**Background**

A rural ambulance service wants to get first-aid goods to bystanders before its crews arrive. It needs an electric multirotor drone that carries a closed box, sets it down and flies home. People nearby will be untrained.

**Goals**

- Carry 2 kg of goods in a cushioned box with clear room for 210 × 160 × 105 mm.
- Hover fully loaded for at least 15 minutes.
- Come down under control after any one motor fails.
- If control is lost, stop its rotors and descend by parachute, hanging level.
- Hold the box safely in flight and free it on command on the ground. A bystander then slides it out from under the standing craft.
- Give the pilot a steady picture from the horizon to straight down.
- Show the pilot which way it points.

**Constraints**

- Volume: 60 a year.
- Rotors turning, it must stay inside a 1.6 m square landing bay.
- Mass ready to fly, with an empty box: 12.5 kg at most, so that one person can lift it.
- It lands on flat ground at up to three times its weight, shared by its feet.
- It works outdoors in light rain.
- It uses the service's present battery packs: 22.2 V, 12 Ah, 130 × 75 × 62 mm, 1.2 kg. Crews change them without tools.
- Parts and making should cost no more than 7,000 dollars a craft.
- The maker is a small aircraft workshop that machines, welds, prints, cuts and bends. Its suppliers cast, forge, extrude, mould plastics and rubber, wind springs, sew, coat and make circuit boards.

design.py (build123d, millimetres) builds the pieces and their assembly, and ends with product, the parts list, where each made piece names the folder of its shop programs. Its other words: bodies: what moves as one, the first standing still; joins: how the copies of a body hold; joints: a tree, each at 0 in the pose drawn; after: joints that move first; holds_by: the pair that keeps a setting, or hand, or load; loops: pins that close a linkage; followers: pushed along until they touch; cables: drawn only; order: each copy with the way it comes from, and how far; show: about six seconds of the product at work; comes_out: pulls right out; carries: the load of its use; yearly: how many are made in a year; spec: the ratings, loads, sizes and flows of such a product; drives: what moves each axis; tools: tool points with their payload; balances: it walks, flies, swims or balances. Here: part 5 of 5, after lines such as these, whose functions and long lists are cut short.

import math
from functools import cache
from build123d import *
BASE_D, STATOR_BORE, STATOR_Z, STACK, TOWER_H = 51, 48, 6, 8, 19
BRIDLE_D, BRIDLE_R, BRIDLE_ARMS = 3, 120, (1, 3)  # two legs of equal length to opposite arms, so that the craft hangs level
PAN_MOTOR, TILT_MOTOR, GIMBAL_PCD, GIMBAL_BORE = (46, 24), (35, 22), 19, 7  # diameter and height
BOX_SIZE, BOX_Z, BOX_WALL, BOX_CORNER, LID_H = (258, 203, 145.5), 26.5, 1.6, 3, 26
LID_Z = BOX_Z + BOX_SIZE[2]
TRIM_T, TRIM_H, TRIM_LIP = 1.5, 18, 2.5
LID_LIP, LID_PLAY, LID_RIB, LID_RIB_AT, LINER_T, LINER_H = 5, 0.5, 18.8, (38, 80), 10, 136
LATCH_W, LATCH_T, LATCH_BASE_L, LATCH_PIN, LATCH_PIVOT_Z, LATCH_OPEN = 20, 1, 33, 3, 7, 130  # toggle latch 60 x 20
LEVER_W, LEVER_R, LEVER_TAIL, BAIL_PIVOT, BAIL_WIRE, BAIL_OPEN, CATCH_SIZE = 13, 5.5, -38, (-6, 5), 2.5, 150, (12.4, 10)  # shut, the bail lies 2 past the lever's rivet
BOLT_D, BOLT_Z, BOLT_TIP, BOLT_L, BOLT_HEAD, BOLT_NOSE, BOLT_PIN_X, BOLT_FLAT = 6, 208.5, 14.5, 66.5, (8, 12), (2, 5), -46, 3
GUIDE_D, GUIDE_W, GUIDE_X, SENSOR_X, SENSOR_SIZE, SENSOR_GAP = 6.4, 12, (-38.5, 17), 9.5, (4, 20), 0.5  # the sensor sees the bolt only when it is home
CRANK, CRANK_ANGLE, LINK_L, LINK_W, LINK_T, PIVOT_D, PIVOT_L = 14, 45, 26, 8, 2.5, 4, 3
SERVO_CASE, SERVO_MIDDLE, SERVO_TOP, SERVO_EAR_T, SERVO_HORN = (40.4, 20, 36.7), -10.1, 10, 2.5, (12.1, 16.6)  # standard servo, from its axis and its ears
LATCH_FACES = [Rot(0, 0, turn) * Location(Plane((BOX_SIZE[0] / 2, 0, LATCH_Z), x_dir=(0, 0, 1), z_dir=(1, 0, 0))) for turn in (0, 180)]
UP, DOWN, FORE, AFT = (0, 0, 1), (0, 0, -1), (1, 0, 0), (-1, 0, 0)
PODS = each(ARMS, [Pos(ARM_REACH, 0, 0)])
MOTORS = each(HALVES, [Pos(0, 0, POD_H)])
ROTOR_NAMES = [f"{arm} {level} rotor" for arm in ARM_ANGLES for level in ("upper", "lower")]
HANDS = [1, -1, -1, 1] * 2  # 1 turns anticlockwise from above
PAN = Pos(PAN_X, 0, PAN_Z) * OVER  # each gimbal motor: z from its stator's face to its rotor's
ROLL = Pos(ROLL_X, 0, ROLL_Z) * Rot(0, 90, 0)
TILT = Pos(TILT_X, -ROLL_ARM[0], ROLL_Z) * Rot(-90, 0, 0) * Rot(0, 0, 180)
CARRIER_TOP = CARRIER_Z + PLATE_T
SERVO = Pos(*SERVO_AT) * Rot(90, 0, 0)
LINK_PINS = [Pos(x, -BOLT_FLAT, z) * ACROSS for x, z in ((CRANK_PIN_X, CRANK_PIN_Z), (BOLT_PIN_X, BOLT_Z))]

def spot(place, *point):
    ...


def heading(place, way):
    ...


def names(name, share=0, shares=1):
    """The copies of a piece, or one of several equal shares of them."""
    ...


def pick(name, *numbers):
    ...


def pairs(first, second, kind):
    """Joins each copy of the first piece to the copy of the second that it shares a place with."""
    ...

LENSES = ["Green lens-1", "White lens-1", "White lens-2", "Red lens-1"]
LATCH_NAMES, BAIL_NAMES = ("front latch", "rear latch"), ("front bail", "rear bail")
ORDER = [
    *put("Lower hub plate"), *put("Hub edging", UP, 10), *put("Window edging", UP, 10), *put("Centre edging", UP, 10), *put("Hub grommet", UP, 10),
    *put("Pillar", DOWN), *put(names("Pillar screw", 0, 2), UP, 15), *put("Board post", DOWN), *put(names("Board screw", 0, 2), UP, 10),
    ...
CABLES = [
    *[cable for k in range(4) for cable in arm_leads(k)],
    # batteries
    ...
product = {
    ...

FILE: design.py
    "joins": [
        *pairs("Stator", "Motor base", "glue"), *pairs("Magnet ring", "Motor bell", "glue"), *pairs("Motor shaft", "Motor bell", "press"),
        *pairs("Bearing outer ring", "Motor base", "press"), *pairs("Circlip", "Motor shaft", "snap"),
        *pairs("Pod dowel", "Pod half", "press"), *pairs("Pod half", "Arm", "clamp"), *pairs(LENSES, pick("Pod half", 2, 4, 6, 8), "glue"), *pairs("Lamp strip", LENSES, "glue"),
        *pairs("Arm bush", "Arm", "glue"), *pairs("Root clamp", "Arm", "clamp"), *pairs("Arm clamp", "Arm", "clamp"), *pairs("Clamp dowel", names("Root clamp") + names("Arm clamp"), "press"),
        *pairs("Bridle eye", [f"Arm-{k + 1}" for k in BRIDLE_ARMS], "clamp"),
        *pairs("Dome insert", "Collar", "press"), *pairs("Door insert", "Shell", "press"), *pairs("Nose insert", "Nose block", "press"),  # knurled and melted in
        *pairs("Lead plug", "Flight controller", "press"), *pairs("Harness plug", "Flight controller", "press"),  # each also has a latch
        *pairs("Phase plug", names("Phase socket") + names("Speed controller"), "press"), *pairs("Phase socket", "Socket cushion", "glue"), *pairs("Socket cushion", "Arm", "press"),
        *pairs("Battery socket", "Distribution board", "solder"), *pairs("Battery plug", "Battery socket", "press"),
        *pairs("Supply socket", "Distribution board", "solder"), *pairs("Branch fuse", "Distribution board", "solder"), *pairs("Supply plug", "Supply socket", "press"),
        *pairs("Status lamp", "Shell", "glue"), *pairs("Battery pad", "Floor", "glue"),
        *pairs("Battery", "Battery strap", "tie"), *pairs("Battery strap", "Floor", "tie"),  # drawn tight through a buckle and closed by hook and loop
        *pairs("Skid tee", "Skid", "glue"), *pairs("Ferrule", "Skid", "glue"), *pairs("Ball foot", "Ferrule", "glue"),
        *pairs("Leg", "Leg brace", "clamp"), *pairs("Whip clip", "Leg", "clamp"), *pairs("Rod clip", ["Leg-1"], "clamp"), *pairs(pick("Leg", 1, 2), "Radio bracket", "clamp"),
        *pairs("Whip aerial", "Whip clip", "glue"), *pairs("Rod clip", "Rod aerial", "glue"),
        *pairs("Launcher tube", "Spring housing", "glue"), *pairs("Cap ring", "Launcher tube", "press"), *pairs("Safety pin", "Launcher band", "snap"),
        *pairs(["Spring housing-1", "Piston-1"], "Piston tether", "tie"), *pairs(["Launcher band-1", "Aerial mast-1"], "Launcher tube", "clamp"),
        *pairs("Nose camera", "Nose block", "glue"), *pairs("Cable bush", "Gimbal plate", "press"), *pairs("Camera window", "Camera case", "glue"), *pairs("Bumper", "Carrier plate", "glue"),
        *pairs("Bolt sensor", "Release frame", "glue"), *pairs(["Box trim-1", "Floor liner-1", *names("Side liner"), *names("End liner")], "Box tub", "glue"),
        *pairs("Liner patch", "End liner", "glue"), *pairs(names("Side liner") + names("End liner"), "Lid gasket", "glue"),
        *pairs("Lid liner", "Box lid", "glue"), *pairs("Temperature logger", "Lid liner", "glue"),
    ],
    "joints": [
        *[{"name": name, "type": "hinge", "on": "airframe", "moves": name, "at": spot(MOTORS[k], 0, 0, STATOR_Z + STACK / 2), "axis": heading(PODS[k // 2], UP)}
          for k, name in enumerate(ROTOR_NAMES)],
        {"name": "camera pan", "type": "hinge", "on": "airframe", "moves": "pan arm", "at": spot(PAN, 0, 0, PAN_MOTOR[1] / 2), "axis": UP, "range": [-150, 150]},
        {"name": "camera roll", "type": "hinge", "on": "pan arm", "moves": "roll arm", "at": spot(ROLL, 0, 0, TILT_MOTOR[1] / 2), "axis": FORE, "range": [-40, 40]},
        {"name": "camera tilt", "type": "hinge", "on": "roll arm", "moves": "camera", "at": spot(TILT, 0, 0, TILT_MOTOR[1] / 2), "axis": [0, -1, 0], "range": [0, 110]},
        {"name": "release", "type": "hinge", "on": "airframe", "moves": "crank", "at": spot(SERVO, 0, 0, SERVO_HORN[0]), "axis": [0, 1, 0], "range": [0, 2 * CRANK_ANGLE]},
        {"name": "link pivot", "type": "hinge", "on": "crank", "moves": "link", "at": spot(LINK_PINS[0], 0, 0, 1), "axis": [0, 1, 0]},
        {"name": "bolt slide", "type": "slide", "on": "airframe", "moves": "bolt", "at": [GUIDE_X[0] / 2, 0, BOLT_Z], "axis": AFT},
        {"name": "box drop", "type": "slide", "on": "airframe", "moves": "lid", "at": [0, 0, CARRIER_TOP], "axis": DOWN, "range": [0, BOX_Z - TRIM_T],
         "after": {"release": 2 * CRANK_ANGLE}, "comes_out": True, "holds_by": ["Release bolt-1", "Box lid-1"]},
        {"name": "box opening", "type": "slide", "on": "lid", "moves": "tub", "at": [0, 0, LID_Z - LID_LIP / 2], "axis": DOWN, "range": [0, LID_LIP],
         "after": {name: LATCH_OPEN for name in LATCH_NAMES}, "comes_out": True, "holds_by": ["Latch bail-1", "Catch plate-1"]},
        *[{"name": name, "type": "hinge", "on": "tub", "moves": name, "at": spot(face, 0, 0, LATCH_PIVOT_Z), "axis": heading(face, (0, 1, 0)), "range": [0, LATCH_OPEN],
           "holds_by": [f"Latch bail-{k + 1}", f"Catch plate-{k + 1}"]} for k, (name, face) in enumerate(zip(LATCH_NAMES, LATCH_FACES))],
        *[{"name": name, "type": "hinge", "on": lever, "moves": name, "at": spot(face, BAIL_PIVOT[0], 0, BAIL_PIVOT[1]), "axis": heading(face, (0, -1, 0)), "range": [0, BAIL_OPEN]}
          for name, lever, face in zip(BAIL_NAMES, LATCH_NAMES, LATCH_FACES)],
    ],
    "followers": [{"joint": name, "between": [f"Latch bail-{k + 1}", f"Catch plate-{k + 1}", *names("Catch screw", k, 2)], "toward": -1} for k, name in enumerate(BAIL_NAMES)],
    "loops": [{"between": ["link", "bolt"], "at": spot(LINK_PINS[1], 0, 0, 1), "axis": [0, 1, 0]}],
    "drives": [
        *[{"joint": name, "by": [f"Stator-{k + 1}", f"Magnet ring-{k + 1}"], "rated": 0.8, "peak": 1.2, "speed": 3800 * 6, "brake": False} for k, name in enumerate(ROTOR_NAMES)],
        {"joint": "camera pan", "by": ["Pan stator-1", "Pan rotor-1"], "rated": 0.12, "peak": 0.25, "speed": 90, "brake": False},
        {"joint": "camera roll", "by": ["Gimbal stator-1", "Gimbal rotor-1"], "rated": 0.05, "peak": 0.1, "speed": 60, "brake": False},
        {"joint": "camera tilt", "by": ["Gimbal stator-2", "Gimbal rotor-2"], "rated": 0.05, "peak": 0.1, "speed": 60, "brake": False},
        {"joint": "release", "by": ["Servo case-1", "Servo horn-1"], "rated": 0.65, "peak": 1.5, "speed": 300, "brake": False},  # peak at the 2 A of its rail
    ],
    "tools": [{"on": "Box tub-1", "at": [0, 0, BOX_Z + BOX_SIZE[2] / 2], "payload_kg": 2}],
    "balances": True,  # it flies
    "cables": CABLES,
    "order": ORDER,
    "show": [
        {"move": {**{name: 720 * hand for name, hand in zip(ROTOR_NAMES, HANDS)}, "camera tilt": 90}, "seconds": 1.5},
        {"move": {**{name: 1800 * hand for name, hand in zip(ROTOR_NAMES, HANDS)}, "camera pan": 80, "camera roll": 25}, "seconds": 1.2, "steady": True},
        {"move": {**{name: 2880 * hand for name, hand in zip(ROTOR_NAMES, HANDS)}, "camera pan": -80, "camera roll": -25}, "seconds": 1.5, "steady": True},
        {"move": {**{name: 3600 * hand for name, hand in zip(ROTOR_NAMES, HANDS)}, "camera pan": 0, "camera roll": 0, "camera tilt": 0}, "seconds": 1.2},
        {"move": {"release": 2 * CRANK_ANGLE}, "seconds": 0.5},
        {"move": {"box drop": BOX_Z - TRIM_T}, "seconds": 0.6},
    ],
    "carries": [{"on": ["Box tub-1"], "newtons": 20}],
    "spec": {
        "grams": 9800,
        "volts": 22.2,
        "loads": [{"on": f"Motor base-{k + 1}", "newtons": 38, "way": heading(PODS[k // 2], UP)} for k in (0, 1)],
    },
}
